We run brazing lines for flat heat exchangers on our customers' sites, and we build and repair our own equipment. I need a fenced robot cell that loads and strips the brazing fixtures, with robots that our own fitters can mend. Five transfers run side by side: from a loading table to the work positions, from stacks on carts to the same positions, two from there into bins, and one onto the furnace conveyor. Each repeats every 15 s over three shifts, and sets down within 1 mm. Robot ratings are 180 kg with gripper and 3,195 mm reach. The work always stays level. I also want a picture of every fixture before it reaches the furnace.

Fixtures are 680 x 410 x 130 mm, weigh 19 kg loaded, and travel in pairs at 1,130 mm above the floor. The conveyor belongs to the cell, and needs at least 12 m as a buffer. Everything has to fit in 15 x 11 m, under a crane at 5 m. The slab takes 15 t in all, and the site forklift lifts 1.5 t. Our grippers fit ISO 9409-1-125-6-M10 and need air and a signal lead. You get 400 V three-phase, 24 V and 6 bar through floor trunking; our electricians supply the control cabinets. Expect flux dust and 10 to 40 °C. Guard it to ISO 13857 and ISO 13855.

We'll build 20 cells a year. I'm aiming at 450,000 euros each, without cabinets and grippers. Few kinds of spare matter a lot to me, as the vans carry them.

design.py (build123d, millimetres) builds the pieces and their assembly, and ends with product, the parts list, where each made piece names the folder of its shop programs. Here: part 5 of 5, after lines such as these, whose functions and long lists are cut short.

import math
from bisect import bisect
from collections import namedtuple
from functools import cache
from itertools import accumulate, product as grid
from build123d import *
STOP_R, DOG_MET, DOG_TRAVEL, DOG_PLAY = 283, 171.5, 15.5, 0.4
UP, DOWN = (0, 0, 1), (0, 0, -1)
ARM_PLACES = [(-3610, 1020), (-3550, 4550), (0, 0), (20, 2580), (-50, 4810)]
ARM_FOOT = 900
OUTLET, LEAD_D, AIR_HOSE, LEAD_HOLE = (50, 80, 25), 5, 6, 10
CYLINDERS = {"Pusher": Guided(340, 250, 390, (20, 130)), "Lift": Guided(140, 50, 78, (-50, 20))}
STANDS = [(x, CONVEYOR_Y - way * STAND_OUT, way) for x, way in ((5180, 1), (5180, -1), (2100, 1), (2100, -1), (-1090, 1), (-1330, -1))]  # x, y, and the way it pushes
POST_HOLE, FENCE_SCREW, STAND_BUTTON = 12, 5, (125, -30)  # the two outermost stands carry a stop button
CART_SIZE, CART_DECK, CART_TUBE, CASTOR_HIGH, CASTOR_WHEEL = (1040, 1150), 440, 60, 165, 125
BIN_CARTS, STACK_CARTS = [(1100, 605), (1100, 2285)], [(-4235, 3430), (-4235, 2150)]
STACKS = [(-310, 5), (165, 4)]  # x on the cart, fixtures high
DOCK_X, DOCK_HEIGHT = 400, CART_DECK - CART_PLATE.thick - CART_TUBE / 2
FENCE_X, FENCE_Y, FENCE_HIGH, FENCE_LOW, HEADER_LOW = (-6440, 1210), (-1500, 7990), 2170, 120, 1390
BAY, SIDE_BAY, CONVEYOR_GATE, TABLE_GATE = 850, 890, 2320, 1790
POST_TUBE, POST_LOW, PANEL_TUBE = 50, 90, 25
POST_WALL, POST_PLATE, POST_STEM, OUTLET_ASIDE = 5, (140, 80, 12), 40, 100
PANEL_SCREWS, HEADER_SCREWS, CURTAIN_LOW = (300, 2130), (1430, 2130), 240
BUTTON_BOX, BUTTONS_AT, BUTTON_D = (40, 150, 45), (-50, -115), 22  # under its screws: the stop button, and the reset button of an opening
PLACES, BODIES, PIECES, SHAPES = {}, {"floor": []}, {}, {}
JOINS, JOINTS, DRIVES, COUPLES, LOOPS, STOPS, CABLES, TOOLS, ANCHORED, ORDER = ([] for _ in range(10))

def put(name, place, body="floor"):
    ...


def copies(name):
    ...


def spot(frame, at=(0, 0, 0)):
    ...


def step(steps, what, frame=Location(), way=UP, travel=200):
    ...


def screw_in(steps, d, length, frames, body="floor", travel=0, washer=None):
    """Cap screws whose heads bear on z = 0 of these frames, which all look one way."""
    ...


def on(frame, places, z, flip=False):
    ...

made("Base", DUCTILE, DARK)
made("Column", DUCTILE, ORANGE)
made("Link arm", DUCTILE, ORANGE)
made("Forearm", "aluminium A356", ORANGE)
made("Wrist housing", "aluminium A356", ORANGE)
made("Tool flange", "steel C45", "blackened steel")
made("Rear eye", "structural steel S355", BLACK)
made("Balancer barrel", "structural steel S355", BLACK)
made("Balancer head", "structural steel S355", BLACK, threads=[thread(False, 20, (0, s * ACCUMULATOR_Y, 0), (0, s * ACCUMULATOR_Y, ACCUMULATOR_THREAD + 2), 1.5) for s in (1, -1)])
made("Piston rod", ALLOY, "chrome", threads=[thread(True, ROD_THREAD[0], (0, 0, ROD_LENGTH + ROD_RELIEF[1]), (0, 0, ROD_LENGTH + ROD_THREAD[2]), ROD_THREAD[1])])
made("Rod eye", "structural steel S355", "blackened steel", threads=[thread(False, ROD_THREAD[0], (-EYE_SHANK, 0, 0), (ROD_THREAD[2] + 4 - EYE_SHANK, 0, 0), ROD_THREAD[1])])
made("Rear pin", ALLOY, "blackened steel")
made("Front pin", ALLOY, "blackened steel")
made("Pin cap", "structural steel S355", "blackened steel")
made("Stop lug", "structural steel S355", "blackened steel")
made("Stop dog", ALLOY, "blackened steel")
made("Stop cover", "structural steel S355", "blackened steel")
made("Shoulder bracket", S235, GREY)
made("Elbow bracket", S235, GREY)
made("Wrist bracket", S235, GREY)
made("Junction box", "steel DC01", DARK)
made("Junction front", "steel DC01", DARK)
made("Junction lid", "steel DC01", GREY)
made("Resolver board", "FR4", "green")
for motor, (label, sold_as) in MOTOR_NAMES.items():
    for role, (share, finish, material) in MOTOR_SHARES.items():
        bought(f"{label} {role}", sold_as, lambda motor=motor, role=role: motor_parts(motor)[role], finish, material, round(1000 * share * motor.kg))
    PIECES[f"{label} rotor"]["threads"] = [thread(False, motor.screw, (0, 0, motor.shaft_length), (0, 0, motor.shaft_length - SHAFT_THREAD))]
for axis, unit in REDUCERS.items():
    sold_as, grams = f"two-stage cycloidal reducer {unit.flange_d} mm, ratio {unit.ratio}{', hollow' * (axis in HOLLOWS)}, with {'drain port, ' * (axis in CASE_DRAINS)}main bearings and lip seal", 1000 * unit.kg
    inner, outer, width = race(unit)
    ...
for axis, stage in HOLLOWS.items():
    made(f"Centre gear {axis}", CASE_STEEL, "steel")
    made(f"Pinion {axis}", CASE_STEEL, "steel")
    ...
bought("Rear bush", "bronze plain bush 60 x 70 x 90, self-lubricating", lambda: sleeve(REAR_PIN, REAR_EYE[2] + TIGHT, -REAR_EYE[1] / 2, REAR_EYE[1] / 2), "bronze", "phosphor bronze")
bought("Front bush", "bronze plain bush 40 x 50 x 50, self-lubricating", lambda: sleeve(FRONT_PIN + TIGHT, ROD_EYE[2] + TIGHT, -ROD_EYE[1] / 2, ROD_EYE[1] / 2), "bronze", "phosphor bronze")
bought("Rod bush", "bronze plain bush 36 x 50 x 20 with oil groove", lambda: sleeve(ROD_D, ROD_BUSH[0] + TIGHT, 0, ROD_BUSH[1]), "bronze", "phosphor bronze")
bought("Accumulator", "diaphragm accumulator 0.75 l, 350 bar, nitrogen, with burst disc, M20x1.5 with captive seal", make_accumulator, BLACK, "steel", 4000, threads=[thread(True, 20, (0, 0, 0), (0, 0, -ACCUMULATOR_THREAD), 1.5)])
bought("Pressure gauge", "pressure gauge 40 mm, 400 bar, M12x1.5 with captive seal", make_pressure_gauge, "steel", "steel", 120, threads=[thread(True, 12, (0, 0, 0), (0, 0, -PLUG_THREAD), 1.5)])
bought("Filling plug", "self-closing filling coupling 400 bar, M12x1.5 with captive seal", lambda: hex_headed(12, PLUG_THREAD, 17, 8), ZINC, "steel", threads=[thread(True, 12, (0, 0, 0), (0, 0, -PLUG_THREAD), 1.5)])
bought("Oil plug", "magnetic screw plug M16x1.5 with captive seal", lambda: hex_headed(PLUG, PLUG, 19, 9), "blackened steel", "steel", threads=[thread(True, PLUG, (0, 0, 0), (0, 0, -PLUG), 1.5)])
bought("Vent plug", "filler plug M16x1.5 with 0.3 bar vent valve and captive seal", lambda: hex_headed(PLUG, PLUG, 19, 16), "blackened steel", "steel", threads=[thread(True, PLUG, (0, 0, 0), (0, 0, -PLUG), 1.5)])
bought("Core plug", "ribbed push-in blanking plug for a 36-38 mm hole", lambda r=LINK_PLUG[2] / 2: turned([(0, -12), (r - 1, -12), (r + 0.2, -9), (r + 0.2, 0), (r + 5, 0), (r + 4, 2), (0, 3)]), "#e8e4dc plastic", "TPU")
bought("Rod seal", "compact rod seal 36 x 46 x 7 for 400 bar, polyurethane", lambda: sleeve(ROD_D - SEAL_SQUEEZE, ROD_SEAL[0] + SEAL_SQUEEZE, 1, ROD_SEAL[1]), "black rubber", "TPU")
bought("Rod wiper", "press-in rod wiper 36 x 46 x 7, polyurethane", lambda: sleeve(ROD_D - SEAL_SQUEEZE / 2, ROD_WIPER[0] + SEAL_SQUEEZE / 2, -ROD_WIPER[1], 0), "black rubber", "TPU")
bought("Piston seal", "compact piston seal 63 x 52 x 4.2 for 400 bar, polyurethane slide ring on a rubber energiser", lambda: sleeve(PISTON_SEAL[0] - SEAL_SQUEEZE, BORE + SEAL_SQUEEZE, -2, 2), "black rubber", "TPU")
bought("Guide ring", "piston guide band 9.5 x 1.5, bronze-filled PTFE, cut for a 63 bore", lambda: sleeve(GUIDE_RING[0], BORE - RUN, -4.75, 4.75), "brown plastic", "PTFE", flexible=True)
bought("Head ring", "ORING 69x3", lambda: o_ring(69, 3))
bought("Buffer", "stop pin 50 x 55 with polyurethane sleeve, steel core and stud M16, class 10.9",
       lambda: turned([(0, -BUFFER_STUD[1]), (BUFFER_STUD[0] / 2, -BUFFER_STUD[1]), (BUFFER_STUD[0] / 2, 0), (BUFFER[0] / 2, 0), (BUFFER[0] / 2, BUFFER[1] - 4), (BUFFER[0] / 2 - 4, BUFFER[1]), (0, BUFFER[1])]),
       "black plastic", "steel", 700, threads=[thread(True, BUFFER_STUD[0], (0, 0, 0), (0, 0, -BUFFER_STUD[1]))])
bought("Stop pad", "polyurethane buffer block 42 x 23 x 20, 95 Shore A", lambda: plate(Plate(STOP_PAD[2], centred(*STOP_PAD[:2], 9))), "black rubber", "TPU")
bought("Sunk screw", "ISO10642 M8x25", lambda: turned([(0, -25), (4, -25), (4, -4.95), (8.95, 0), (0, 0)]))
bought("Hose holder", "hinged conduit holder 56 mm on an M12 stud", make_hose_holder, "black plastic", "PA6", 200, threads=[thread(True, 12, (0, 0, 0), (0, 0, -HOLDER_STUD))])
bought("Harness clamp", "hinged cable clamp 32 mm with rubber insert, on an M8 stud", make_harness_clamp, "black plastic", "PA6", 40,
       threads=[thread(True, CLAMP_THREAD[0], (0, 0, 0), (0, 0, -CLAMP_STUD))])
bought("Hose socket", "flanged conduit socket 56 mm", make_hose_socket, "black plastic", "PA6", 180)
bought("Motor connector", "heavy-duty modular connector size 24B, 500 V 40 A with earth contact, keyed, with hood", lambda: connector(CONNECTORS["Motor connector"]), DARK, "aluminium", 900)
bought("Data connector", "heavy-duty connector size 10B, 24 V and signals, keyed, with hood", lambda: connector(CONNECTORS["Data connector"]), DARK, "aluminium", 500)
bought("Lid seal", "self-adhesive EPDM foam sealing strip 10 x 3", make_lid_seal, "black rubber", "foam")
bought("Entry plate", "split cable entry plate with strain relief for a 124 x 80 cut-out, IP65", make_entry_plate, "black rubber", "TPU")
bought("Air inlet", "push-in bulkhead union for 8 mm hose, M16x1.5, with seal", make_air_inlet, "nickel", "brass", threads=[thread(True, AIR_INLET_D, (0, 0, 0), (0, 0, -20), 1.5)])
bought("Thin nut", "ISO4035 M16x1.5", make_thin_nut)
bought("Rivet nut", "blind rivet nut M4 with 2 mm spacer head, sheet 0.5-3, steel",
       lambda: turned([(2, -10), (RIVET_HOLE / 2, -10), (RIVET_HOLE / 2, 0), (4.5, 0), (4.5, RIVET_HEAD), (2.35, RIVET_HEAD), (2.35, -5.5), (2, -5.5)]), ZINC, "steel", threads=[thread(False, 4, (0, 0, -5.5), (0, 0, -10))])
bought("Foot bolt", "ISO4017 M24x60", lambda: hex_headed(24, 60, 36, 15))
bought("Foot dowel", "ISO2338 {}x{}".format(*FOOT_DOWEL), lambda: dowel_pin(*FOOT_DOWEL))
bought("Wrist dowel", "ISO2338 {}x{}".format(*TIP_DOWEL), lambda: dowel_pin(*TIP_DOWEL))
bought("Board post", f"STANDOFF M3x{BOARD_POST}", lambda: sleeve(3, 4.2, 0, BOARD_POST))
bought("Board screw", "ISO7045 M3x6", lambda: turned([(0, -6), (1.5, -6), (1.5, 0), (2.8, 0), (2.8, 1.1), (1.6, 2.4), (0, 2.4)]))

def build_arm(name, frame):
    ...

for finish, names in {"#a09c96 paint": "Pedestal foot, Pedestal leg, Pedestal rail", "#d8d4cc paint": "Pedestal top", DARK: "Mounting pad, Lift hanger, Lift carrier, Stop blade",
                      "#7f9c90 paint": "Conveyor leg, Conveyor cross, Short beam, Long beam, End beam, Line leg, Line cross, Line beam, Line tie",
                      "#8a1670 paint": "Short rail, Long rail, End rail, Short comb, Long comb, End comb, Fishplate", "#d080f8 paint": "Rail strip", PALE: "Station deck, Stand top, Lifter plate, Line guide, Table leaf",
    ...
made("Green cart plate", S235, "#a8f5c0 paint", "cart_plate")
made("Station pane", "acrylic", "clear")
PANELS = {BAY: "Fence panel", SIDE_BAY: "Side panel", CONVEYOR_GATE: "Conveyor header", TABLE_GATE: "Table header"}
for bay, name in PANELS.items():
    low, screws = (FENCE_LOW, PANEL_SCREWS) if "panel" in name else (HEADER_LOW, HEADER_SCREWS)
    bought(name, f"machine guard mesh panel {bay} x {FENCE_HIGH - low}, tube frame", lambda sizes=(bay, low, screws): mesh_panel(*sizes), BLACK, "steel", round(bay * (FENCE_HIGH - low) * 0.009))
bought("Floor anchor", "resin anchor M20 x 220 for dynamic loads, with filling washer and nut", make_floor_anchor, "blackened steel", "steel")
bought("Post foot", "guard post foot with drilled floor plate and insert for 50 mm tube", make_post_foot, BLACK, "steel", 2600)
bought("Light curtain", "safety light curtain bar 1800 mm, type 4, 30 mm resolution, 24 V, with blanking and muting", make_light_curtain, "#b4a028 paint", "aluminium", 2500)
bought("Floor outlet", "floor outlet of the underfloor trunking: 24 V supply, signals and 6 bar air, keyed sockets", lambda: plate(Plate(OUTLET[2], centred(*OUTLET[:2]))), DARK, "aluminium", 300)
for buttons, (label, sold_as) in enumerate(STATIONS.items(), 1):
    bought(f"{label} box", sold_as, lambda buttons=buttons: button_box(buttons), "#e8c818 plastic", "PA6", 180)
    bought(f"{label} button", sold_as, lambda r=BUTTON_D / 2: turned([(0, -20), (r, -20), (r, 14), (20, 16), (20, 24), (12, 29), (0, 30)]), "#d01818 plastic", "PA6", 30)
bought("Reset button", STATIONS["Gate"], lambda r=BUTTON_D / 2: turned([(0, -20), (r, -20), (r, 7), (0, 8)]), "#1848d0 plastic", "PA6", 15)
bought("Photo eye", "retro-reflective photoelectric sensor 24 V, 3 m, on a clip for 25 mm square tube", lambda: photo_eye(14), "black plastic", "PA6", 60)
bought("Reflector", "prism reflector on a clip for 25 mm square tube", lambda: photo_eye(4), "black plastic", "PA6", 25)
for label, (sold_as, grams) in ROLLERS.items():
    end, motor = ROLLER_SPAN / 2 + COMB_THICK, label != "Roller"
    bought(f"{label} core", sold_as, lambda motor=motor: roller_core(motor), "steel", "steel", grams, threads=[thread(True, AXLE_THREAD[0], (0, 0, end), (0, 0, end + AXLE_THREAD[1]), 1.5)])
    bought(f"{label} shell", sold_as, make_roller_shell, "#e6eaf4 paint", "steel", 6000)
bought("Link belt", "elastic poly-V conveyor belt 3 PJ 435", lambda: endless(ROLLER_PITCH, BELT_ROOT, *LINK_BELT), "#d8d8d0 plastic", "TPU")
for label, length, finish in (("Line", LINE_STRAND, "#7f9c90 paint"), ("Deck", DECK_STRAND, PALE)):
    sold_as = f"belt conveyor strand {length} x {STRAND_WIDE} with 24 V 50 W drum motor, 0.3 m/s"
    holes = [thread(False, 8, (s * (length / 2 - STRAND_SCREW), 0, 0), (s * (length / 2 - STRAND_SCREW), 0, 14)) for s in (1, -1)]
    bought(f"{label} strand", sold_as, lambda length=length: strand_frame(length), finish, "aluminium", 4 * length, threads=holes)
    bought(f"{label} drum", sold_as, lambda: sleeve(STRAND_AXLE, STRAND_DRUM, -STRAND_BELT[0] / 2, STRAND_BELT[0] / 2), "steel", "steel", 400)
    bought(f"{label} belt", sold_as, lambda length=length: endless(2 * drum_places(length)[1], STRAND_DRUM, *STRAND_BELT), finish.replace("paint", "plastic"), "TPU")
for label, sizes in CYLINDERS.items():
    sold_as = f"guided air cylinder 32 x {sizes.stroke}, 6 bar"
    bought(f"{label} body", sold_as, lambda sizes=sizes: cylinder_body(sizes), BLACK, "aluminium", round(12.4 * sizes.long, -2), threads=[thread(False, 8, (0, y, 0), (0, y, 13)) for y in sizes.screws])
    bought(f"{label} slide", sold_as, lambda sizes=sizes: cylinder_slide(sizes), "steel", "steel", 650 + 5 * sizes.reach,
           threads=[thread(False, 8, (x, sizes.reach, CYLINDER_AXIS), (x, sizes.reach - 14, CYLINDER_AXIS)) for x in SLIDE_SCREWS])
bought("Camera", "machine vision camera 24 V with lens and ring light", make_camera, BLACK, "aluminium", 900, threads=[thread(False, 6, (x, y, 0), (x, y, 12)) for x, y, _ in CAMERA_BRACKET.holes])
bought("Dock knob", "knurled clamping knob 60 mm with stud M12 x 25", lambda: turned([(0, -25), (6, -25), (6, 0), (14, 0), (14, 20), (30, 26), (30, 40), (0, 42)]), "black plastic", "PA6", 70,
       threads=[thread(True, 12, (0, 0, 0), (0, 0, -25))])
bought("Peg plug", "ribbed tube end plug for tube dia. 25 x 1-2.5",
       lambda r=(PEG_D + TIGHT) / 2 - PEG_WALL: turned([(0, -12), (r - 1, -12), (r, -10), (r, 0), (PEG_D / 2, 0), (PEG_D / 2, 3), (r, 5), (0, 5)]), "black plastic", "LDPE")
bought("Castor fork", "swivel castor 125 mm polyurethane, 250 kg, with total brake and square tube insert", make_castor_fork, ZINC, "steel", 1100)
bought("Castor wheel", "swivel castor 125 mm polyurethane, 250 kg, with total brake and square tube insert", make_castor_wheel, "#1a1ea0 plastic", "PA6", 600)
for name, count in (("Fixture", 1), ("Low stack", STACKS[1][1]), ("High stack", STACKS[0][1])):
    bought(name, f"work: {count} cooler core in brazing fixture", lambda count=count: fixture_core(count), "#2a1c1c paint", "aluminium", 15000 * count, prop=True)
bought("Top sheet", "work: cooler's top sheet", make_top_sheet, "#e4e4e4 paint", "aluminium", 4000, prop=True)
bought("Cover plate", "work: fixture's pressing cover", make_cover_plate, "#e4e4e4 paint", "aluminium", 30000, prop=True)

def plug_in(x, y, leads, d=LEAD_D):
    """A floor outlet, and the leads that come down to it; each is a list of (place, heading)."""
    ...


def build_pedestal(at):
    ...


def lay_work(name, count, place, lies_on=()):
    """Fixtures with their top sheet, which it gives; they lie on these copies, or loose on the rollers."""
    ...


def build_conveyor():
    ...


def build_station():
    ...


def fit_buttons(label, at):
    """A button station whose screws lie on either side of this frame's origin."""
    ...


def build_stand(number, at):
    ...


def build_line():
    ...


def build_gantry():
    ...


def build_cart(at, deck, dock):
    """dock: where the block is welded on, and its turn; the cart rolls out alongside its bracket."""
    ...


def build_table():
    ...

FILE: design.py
def build_fence():
    (left, right), (near, far) = FENCE_X, FENCE_Y
    gate = far - CONVEYOR_GATE
    row = [left + BAY * k for k in range(10)]
    # each run has its panels on its right hand
    runs = [[(x, near) for x in row] + [(right, near + BAY)], [(right + BAY, near + BAY), (right, near + BAY)], [(right, gate - 3 * SIDE_BAY), (right + BAY, gate - 3 * SIDE_BAY)],
            [(right, gate - SIDE_BAY * k) for k in (3, 2, 1, 0)] + [(x, far) for x in row[::-1]] + [(left, gate), (left, gate - SIDE_BAY)],
            [(left, near + TABLE_GATE + SIDE_BAY * k) for k in (2, 1, 0)] + [(left, near)]]
    # the two cart openings, the table gate, and the conveyor's two gates
    openings = [[runs[1][0], (right + BAY, 1170), runs[2][1]], [runs[4][0], (left, 3430), runs[3][-1]], [(left, near), (left, near + TABLE_GATE)], *([(x, gate), (x, far)] for x in FENCE_X)]
    posts = sorted({p for run in runs + openings for p in run})
    feet = step(ORDER, [put("Post foot", Pos(*p, 0)) for p in posts])
    ANCHORED.extend(feet)
    JOINS.extend([post, foot, "press"] for post, foot in zip(step(ORDER, [put("Fence post", Pos(*p, POST_LOW)) for p in posts]), feet))  # expanding inserts
    for a, b in (pair for run in runs for pair in zip(run, run[1:])):
        bay, way = round(math.dist(a, b)), (Vector(b) - Vector(a)).normalized()
        at = Plane((Vector(a) + Vector(b)) / 2, way, way.cross(Vector(UP))).location * Pos(0, 0, POST_TUBE / 2)
        step(ORDER, put(PANELS[bay], at), at, UP, 20)
        screw_in(ORDER, FENCE_SCREW, PANEL_TUBE + POST_WALL, on(at, [(s * (bay / 2 - POST_HOLE), y) for s in (1, -1) for y in (PANEL_SCREWS if bay <= SIDE_BAY else HEADER_SCREWS)], PANEL_TUBE))
    leads = {}
    for a, b in (pair for opening in openings for pair in zip(opening, opening[1:])):
        for post, way in ((a, 1), (b, -1)):
            out = -1 if post[0] == right else 1  # the face that no header covers
            at = Plane(Vector(post), (0, out, 0), (out, 0, 0)).location * Pos(out * way * POST_HOLE, 0, POST_TUBE / 2)
            step(ORDER, put("Light curtain", at), at, UP, 20)
            screw_in(ORDER, FENCE_SCREW, PANEL_TUBE + POST_WALL, on(at, [(0, y) for y in PANEL_SCREWS], PANEL_TUBE))
            leads.setdefault((post[0] + out * OUTLET_ASIDE, post[1]), []).append([(spot(at, (0, CURTAIN_LOW, PANEL_TUBE / 2)), DOWN)])
    gates = [(runs[1][0], (0, -1)), (runs[2][1], (0, 1)), (openings[1][1], (-1, 0)), ((left, near), (0, 1)), ((left, far), (0, -1)), ((right, far), (0, -1))]
    inside = [((row[3], near), (0, 1)), ((right, gate - SIDE_BAY), (-1, 0))]
    for label, stations in (("Gate", gates), ("Stop", inside)):
        for post, (u, v) in stations:
            at = Plane(Vector(post), (-v, u, 0), (u, v, 0)).location * Pos(0, HEADER_SCREWS[0], POST_TUBE / 2)
            fit_buttons(label, at)
            leads[post[0] + u * OUTLET_ASIDE, post[1] + v * OUTLET_ASIDE] = [[(spot(at, (0, y, z)), DOWN) for y, z in ((-BUTTON_BOX[1], 20), (-300, LEAD_D), (CURTAIN_LOW - HEADER_SCREWS[0], LEAD_D))]]
    for outlet, drops in leads.items():
        plug_in(*outlet, drops)


def set_up_arm(number):
    at = Pos(*ARM_PLACES[number - 1], 0)
    build_pedestal(at)
    build_arm(f"arm {number}", at * Pos(0, 0, ARM_FOOT) * Rot(0, 0, 180))


def build_cell():
    build_conveyor()
    build_station()
    for number in (1, 2):  # the line then shuts off the backs of these two
        set_up_arm(number)
    build_line()
    for number, (x, y, way) in enumerate(STANDS, 1):
        build_stand(number, Pos(x, y, 0) * Rot(0, 0, 90 - 90 * way))
    for number in (3, 4, 5):
        set_up_arm(number)
    build_table()
    for place in BIN_CARTS:
        build_cart(Pos(*place, 0), "Cart plate", Pos(DOCK_X, -CART_SIZE[1] / 2))
    for (x, y), side in zip(STACK_CARTS, (-1, 1)):
        deck = build_cart(Pos(x, y, 0) * Rot(0, 0, -90), "Green cart plate", Pos(side * CART_SIZE[0] / 2, -DOCK_X) * Rot(0, 0, 90 * side))
        for name, (along, count) in zip(("High stack", "Low stack"), STACKS):
            lay_work(name, count, Pos(x + along, y, CART_DECK) * Rot(0, 0, 90), [deck])
    build_gantry()
    build_fence()


def pose(arm, a1, a2, a3, a6):
    """Axis 5 keeps the flange level; near the ends of axis 1 the lug takes the dog along."""
    dragged = {f"arm {arm} drag stop": a1 - math.copysign(DOG_MET, a1)} if abs(a1) > DOG_MET else {}
    return {f"arm {arm} A{axis}": angle for axis, angle in ((1, a1), (2, a2), (3, a3), (5, -a2 - a3), (6, a6))} | dragged


# The cabinets' safe zone monitoring keeps every arm 300 inside the mesh, and holds it to 250 mm/s within 850 of a light curtain (ISO 13855),
# where arms 1 and 2 only park. At work no arm comes within 370 of the mesh, or within 850 of an opening.
# Where each arm picks up and sets down (A1, A2, A3, A6): 1 from the table and 2 from a stack to the line; 3 and 4 from the line to the bins; 5 to the conveyor.
PICKS = {1: (63, 0, 60, 63), 2: (58, 10, 55, 58), 3: (6, 22, 46, 6), 4: (0, 30, 27, 0), 5: (-8, 22, 46, -8)}
DROPS = {1: (180, 25, 45, 180), 2: (-163, 25, 45, -163), 3: (-143, -36, 56, -143), 4: (159, -48, 60, 159), 5: (-44, 35, 25, 46)}
CARRY = (-48, 44)  # drawn in for the swing


def show():
    arms = lambda poses, lifted: {joint: angle for n, (a1, a2, a3, a6) in poses.items() for joint, angle in pose(n, a1, *(CARRY if lifted else (a2, a3)), a6).items()}
    every = lambda kind, value: {drive["joint"]: value for drive in DRIVES if drive["joint"].startswith(kind)}
    return [{"move": {**arms(PICKS, False), **every("pusher", CYLINDERS["Pusher"].stroke), **every("stop", CYLINDERS["Lift"].stroke)}, "seconds": 1.2},
            {"move": {**arms(PICKS, True), **every("pusher", 0)}, "seconds": 1}, {"move": {**arms(DROPS, True), **every("motor roller", 720), **every("strand", 1080)}, "seconds": 2.4},
            {"move": arms(DROPS, False), "seconds": 1.1}, {"move": {**arms(DROPS, True), **every("stop", 0)}, "seconds": 1.1}]


if __name__ == "__main__":
    build_cell()
    assembly = Compound(children=[
        *copies("Conveyor leg"),  # Conveyor leg
        *copies("Anchor tab"),  # Anchor tab
        *copies("Conveyor cross"),  # Conveyor cross
        *copies("Long beam"),  # Long beam
        *copies("Long rail"),  # Long rail
        *copies("Lift hanger"),  # Lift hanger
        *copies("Lift body"),  # Lift body
        *copies("Lift slide"),  # Lift slide
        *copies("Screw M8x20"),  # Screw M8x20
        *copies("Floor outlet"),  # Floor outlet
        *copies("Lift carrier"),  # Lift carrier
        *copies("Long comb"),  # Long comb
        *copies("Sensor post"),  # Sensor post
        *copies("Photo eye"),  # Photo eye
        *copies("Short post"),  # Short post
        *copies("Reflector"),  # Reflector
        *copies("Roller core"),  # Roller core
        *copies("Roller shell"),  # Roller shell
        *copies("Motor roller core"),  # Motor roller core
        *copies("Motor roller shell"),  # Motor roller shell
        *copies("Thin nut"),  # Thin nut
        *copies("Link belt"),  # Link belt
        *copies("Short beam"),  # Short beam
        *copies("Short rail"),  # Short rail
        *copies("Short comb"),  # Short comb
        *copies("Fishplate"),  # Fishplate
        *copies("Screw M8x16"),  # Screw M8x16
        *copies("Rail strip"),  # Rail strip
        *copies("End beam"),  # End beam
        *copies("End rail"),  # End rail
        *copies("End comb"),  # End comb
        *copies("Station deck"),  # Station deck
        *copies("Stop blade"),  # Stop blade
        *copies("Stop bar"),  # Stop bar
        *copies("Deck drum"),  # Deck drum
        *copies("Deck strand"),  # Deck strand
        *copies("Deck belt"),  # Deck belt
        *copies("Fixture"),  # Fixture
        *copies("Top sheet"),  # Top sheet
        *copies("Station post"),  # Station post
        *copies("Station rail"),  # Station rail
        *copies("Station mullion"),  # Station mullion
        *copies("Station cross"),  # Station cross
        *copies("Station pane"),  # Station pane
        *copies("Pedestal foot"),  # Pedestal foot
        *copies("Pedestal leg"),  # Pedestal leg
        *copies("Pedestal rail"),  # Pedestal rail
        *copies("Pedestal top"),  # Pedestal top
        *copies("Mounting pad"),  # Mounting pad
        *copies("Foot dowel"),  # Foot dowel
        *copies("Floor anchor"),  # Floor anchor
        *copies("Column"),  # Column
        *copies("Rear pin"),  # Rear pin
        *copies("Pin cap"),  # Pin cap
        *copies("Screw M16x55"),  # Screw M16x55
        *copies("Reducer 1 case"),  # Reducer 1 case
        *copies("Reducer 1 output"),  # Reducer 1 output
        *copies("Reducer 1 input"),  # Reducer 1 input
        *copies("Reducer 1 main bearing"),  # Reducer 1 main bearing
        *copies("Reducer 1 lip seal"),  # Reducer 1 lip seal
        *copies("Reducer 1 ring"),  # Reducer 1 ring
        *copies("Cable tube 1"),  # Cable tube 1
        *copies("Centre gear 1"),  # Centre gear 1
        *copies("Gear bearing 1 inner"),  # Gear bearing 1 inner
        *copies("Gear bearing 1 outer"),  # Gear bearing 1 outer
        *copies("Tube seal 1"),  # Tube seal 1
        *copies("Oil plug"),  # Oil plug
        *copies("Screw M12x85"),  # Screw M12x85
        *copies("Stop lug"),  # Stop lug
        *copies("Screw M12x110"),  # Screw M12x110
        *copies("Large motor housing"),  # Large motor housing
        *copies("Large motor stator"),  # Large motor stator
        *copies("Large motor brake"),  # Large motor brake
        *copies("Large motor resolver"),  # Large motor resolver
        *copies("Large motor bearing"),  # Large motor bearing
        *copies("Large motor rotor"),  # Large motor rotor
        *copies("Pinion 1"),  # Pinion 1
        *copies("Washer screw M12x25"),  # Washer screw M12x25
        *copies("Screw M12x35"),  # Screw M12x35
        *copies("Base"),  # Base
        *copies("Stop pad"),  # Stop pad
        *copies("Stop dog"),  # Stop dog
        *copies("Stop cover"),  # Stop cover
        *copies("Sunk screw"),  # Sunk screw
        *copies("Screw M20x70"),  # Screw M20x70
        *copies("Link arm"),  # Link arm
        *copies("Reducer 2 case"),  # Reducer 2 case
        *copies("Reducer 2 output"),  # Reducer 2 output
        *copies("Reducer 2 input"),  # Reducer 2 input
        *copies("Reducer 2 main bearing"),  # Reducer 2 main bearing
        *copies("Reducer 2 lip seal"),  # Reducer 2 lip seal
        *copies("Reducer 2 ring"),  # Reducer 2 ring
        *copies("Screw M16x70"),  # Screw M16x70
        *copies("Vent plug"),  # Vent plug
        *copies("Foot bolt"),  # Foot bolt
        *copies("Buffer"),  # Buffer
        *copies("Junction box"),  # Junction box
        *copies("Board post"),  # Board post
        *copies("Junction front"),  # Junction front
        *copies("Rivet nut"),  # Rivet nut
        *copies("Entry plate"),  # Entry plate
        *copies("Resolver board"),  # Resolver board
        *copies("Board screw"),  # Board screw
        *copies("Air inlet"),  # Air inlet
        *copies("Motor connector"),  # Motor connector
        *copies("Data connector"),  # Data connector
        *copies("Screw M4x16"),  # Screw M4x16
        *copies("Lid seal"),  # Lid seal
        *copies("Junction lid"),  # Junction lid
        *copies("Hose holder"),  # Hose holder
        *copies("Harness clamp"),  # Harness clamp
        *copies("Core plug"),  # Core plug
        *copies("Rear eye"),  # Rear eye
        *copies("Balancer barrel"),  # Balancer barrel
        *copies("Rear bush"),  # Rear bush
        *copies("Piston rod"),  # Piston rod
        *copies("Piston seal"),  # Piston seal
        *copies("Guide ring"),  # Guide ring
        *copies("Head ring"),  # Head ring
        *copies("Balancer head"),  # Balancer head
        *copies("Rod seal"),  # Rod seal
        *copies("Rod bush"),  # Rod bush
        *copies("Rod wiper"),  # Rod wiper
        *copies("Screw M10x90"),  # Screw M10x90
        *copies("Accumulator"),  # Accumulator
        *copies("Pressure gauge"),  # Pressure gauge
        *copies("Filling plug"),  # Filling plug
        *copies("Rod eye"),  # Rod eye
        *copies("Front bush"),  # Front bush
        *copies("Screw M16x35"),  # Screw M16x35
        *copies("Front pin"),  # Front pin
        *copies("Shoulder bracket"),  # Shoulder bracket
        *copies("Forearm"),  # Forearm
        *copies("Reducer 3 case"),  # Reducer 3 case
        *copies("Reducer 3 output"),  # Reducer 3 output
        *copies("Reducer 3 input"),  # Reducer 3 input
        *copies("Reducer 3 main bearing"),  # Reducer 3 main bearing
        *copies("Reducer 3 lip seal"),  # Reducer 3 lip seal
        *copies("Reducer 3 ring"),  # Reducer 3 ring
        *copies("Screw M12x50"),  # Screw M12x50
        *copies("Elbow bracket"),  # Elbow bracket
        *copies("Screw M8x25"),  # Screw M8x25
        *copies("Screw M16x60"),  # Screw M16x60
        *copies("Wrist housing"),  # Wrist housing
        *copies("Reducer 6 case"),  # Reducer 6 case
        *copies("Reducer 6 output"),  # Reducer 6 output
        *copies("Reducer 6 input"),  # Reducer 6 input
        *copies("Reducer 6 main bearing"),  # Reducer 6 main bearing
        *copies("Reducer 6 lip seal"),  # Reducer 6 lip seal
        *copies("Reducer 6 ring"),  # Reducer 6 ring
        *copies("Cable tube 6"),  # Cable tube 6
        *copies("Centre gear 6"),  # Centre gear 6
        *copies("Gear bearing 6 inner"),  # Gear bearing 6 inner

        *copies("Gear bearing 6 outer"),  # Gear bearing 6 outer
        *copies("Tube seal 6"),  # Tube seal 6
        *copies("Screw M8x35"),  # Screw M8x35
        *copies("Small motor housing"),  # Small motor housing
        *copies("Small motor stator"),  # Small motor stator
        *copies("Small motor brake"),  # Small motor brake
        *copies("Small motor resolver"),  # Small motor resolver
        *copies("Small motor bearing"),  # Small motor bearing
        *copies("Small motor rotor"),  # Small motor rotor
        *copies("Pinion 6"),  # Pinion 6
        *copies("Washer screw M8x25"),  # Washer screw M8x25
        *copies("Tool flange"),  # Tool flange
        *copies("Screw M10x25"),  # Screw M10x25
        *copies("Reducer 5 case"),  # Reducer 5 case
        *copies("Reducer 5 output"),  # Reducer 5 output
        *copies("Reducer 5 input"),  # Reducer 5 input
        *copies("Reducer 5 main bearing"),  # Reducer 5 main bearing
        *copies("Reducer 5 lip seal"),  # Reducer 5 lip seal
        *copies("Reducer 5 ring"),  # Reducer 5 ring
        *copies("Wrist dowel"),  # Wrist dowel
        *copies("Screw M10x35"),  # Screw M10x35
        *copies("Wrist bracket"),  # Wrist bracket
        *copies("Hose socket"),  # Hose socket
        *copies("Washer screw M12x50"),  # Washer screw M12x50
        *copies("Line leg"),  # Line leg
        *copies("Line beam"),  # Line beam
        *copies("Line cross"),  # Line cross
        *copies("Line tie"),  # Line tie
        *copies("Lifter plate"),  # Lifter plate
        *copies("Line drum"),  # Line drum
        *copies("Line strand"),  # Line strand
        *copies("Line belt"),  # Line belt
        *copies("Line guide"),  # Line guide
        *copies("Cover plate"),  # Cover plate
        *copies("Stand leg"),  # Stand leg
        *copies("Stand end"),  # Stand end
        *copies("Stand side"),  # Stand side
        *copies("Stand top"),  # Stand top
        *copies("Pusher body"),  # Pusher body
        *copies("Pusher slide"),  # Pusher slide
        *copies("Pusher plate"),  # Pusher plate
        *copies("Stop box"),  # Stop box
        *copies("Stop button"),  # Stop button
        *copies("Screw M5x30"),  # Screw M5x30
        *copies("Table leg"),  # Table leg
        *copies("Table side"),  # Table side
        *copies("Table end"),  # Table end
        *copies("Table leaf"),  # Table leaf
        *copies("Cart plate"),  # Cart plate
        *copies("Cart side"),  # Cart side
        *copies("Cart end"),  # Cart end
        *copies("Cart leg"),  # Cart leg
        *copies("Dock block"),  # Dock block
        *copies("Bin shell"),  # Bin shell
        *copies("Bin side"),  # Bin side
        *copies("Cart handle"),  # Cart handle
        *copies("Rack post"),  # Rack post
        *copies("Rack bar"),  # Rack bar
        *copies("Rack top"),  # Rack top
        *copies("Rack peg"),  # Rack peg
        *copies("Peg plug"),  # Peg plug
        *copies("Castor fork"),  # Castor fork
        *copies("Castor wheel"),  # Castor wheel
        *copies("Dock bracket"),  # Dock bracket
        *copies("Dock knob"),  # Dock knob
        *copies("Green cart plate"),  # Green cart plate
        *copies("High stack"),  # High stack
        *copies("Low stack"),  # Low stack
        *copies("Gantry post"),  # Gantry post
        *copies("Gantry cross"),  # Gantry cross
        *copies("Gantry beam"),  # Gantry beam
        *copies("Gantry spine"),  # Gantry spine
        *copies("Gantry brace"),  # Gantry brace
        *copies("Camera bracket"),  # Camera bracket
        *copies("Camera"),  # Camera
        *copies("Screw M6x16"),  # Screw M6x16
        *copies("Post foot"),  # Post foot
        *copies("Fence post"),  # Fence post
        *copies("Fence panel"),  # Fence panel
        *copies("Side panel"),  # Side panel
        *copies("Conveyor header"),  # Conveyor header
        *copies("Table header"),  # Table header
        *copies("Light curtain"),  # Light curtain
        *copies("Gate box"),  # Gate box
        *copies("Gate button"),  # Gate button
        *copies("Reset button"),  # Reset button
    ])

    product = {
        "name": "Five-arm handling cell of a brazing line",
        "yearly": 20,
        "pieces": {name: PIECES[name] for name in PLACES},
        "bodies": {**BODIES, "floor": []},
        "joins": JOINS,
        "joints": JOINTS,  # each arm has its full ranges; the controller keeps it from its neighbours, the gantry and the fence
        "stops": STOPS,
        "loops": LOOPS,
        "couples": COUPLES,
        "drives": DRIVES,
        "tools": TOOLS,
        "cables": CABLES,
        "order": ORDER,
        "show": show(),
        "stands": False,
        "mounted": ANCHORED,
        "spec": {"grams": 13_000_000, "volts": 400, "mates": [["Tool flange-1", "PCD 125"]]},
    }
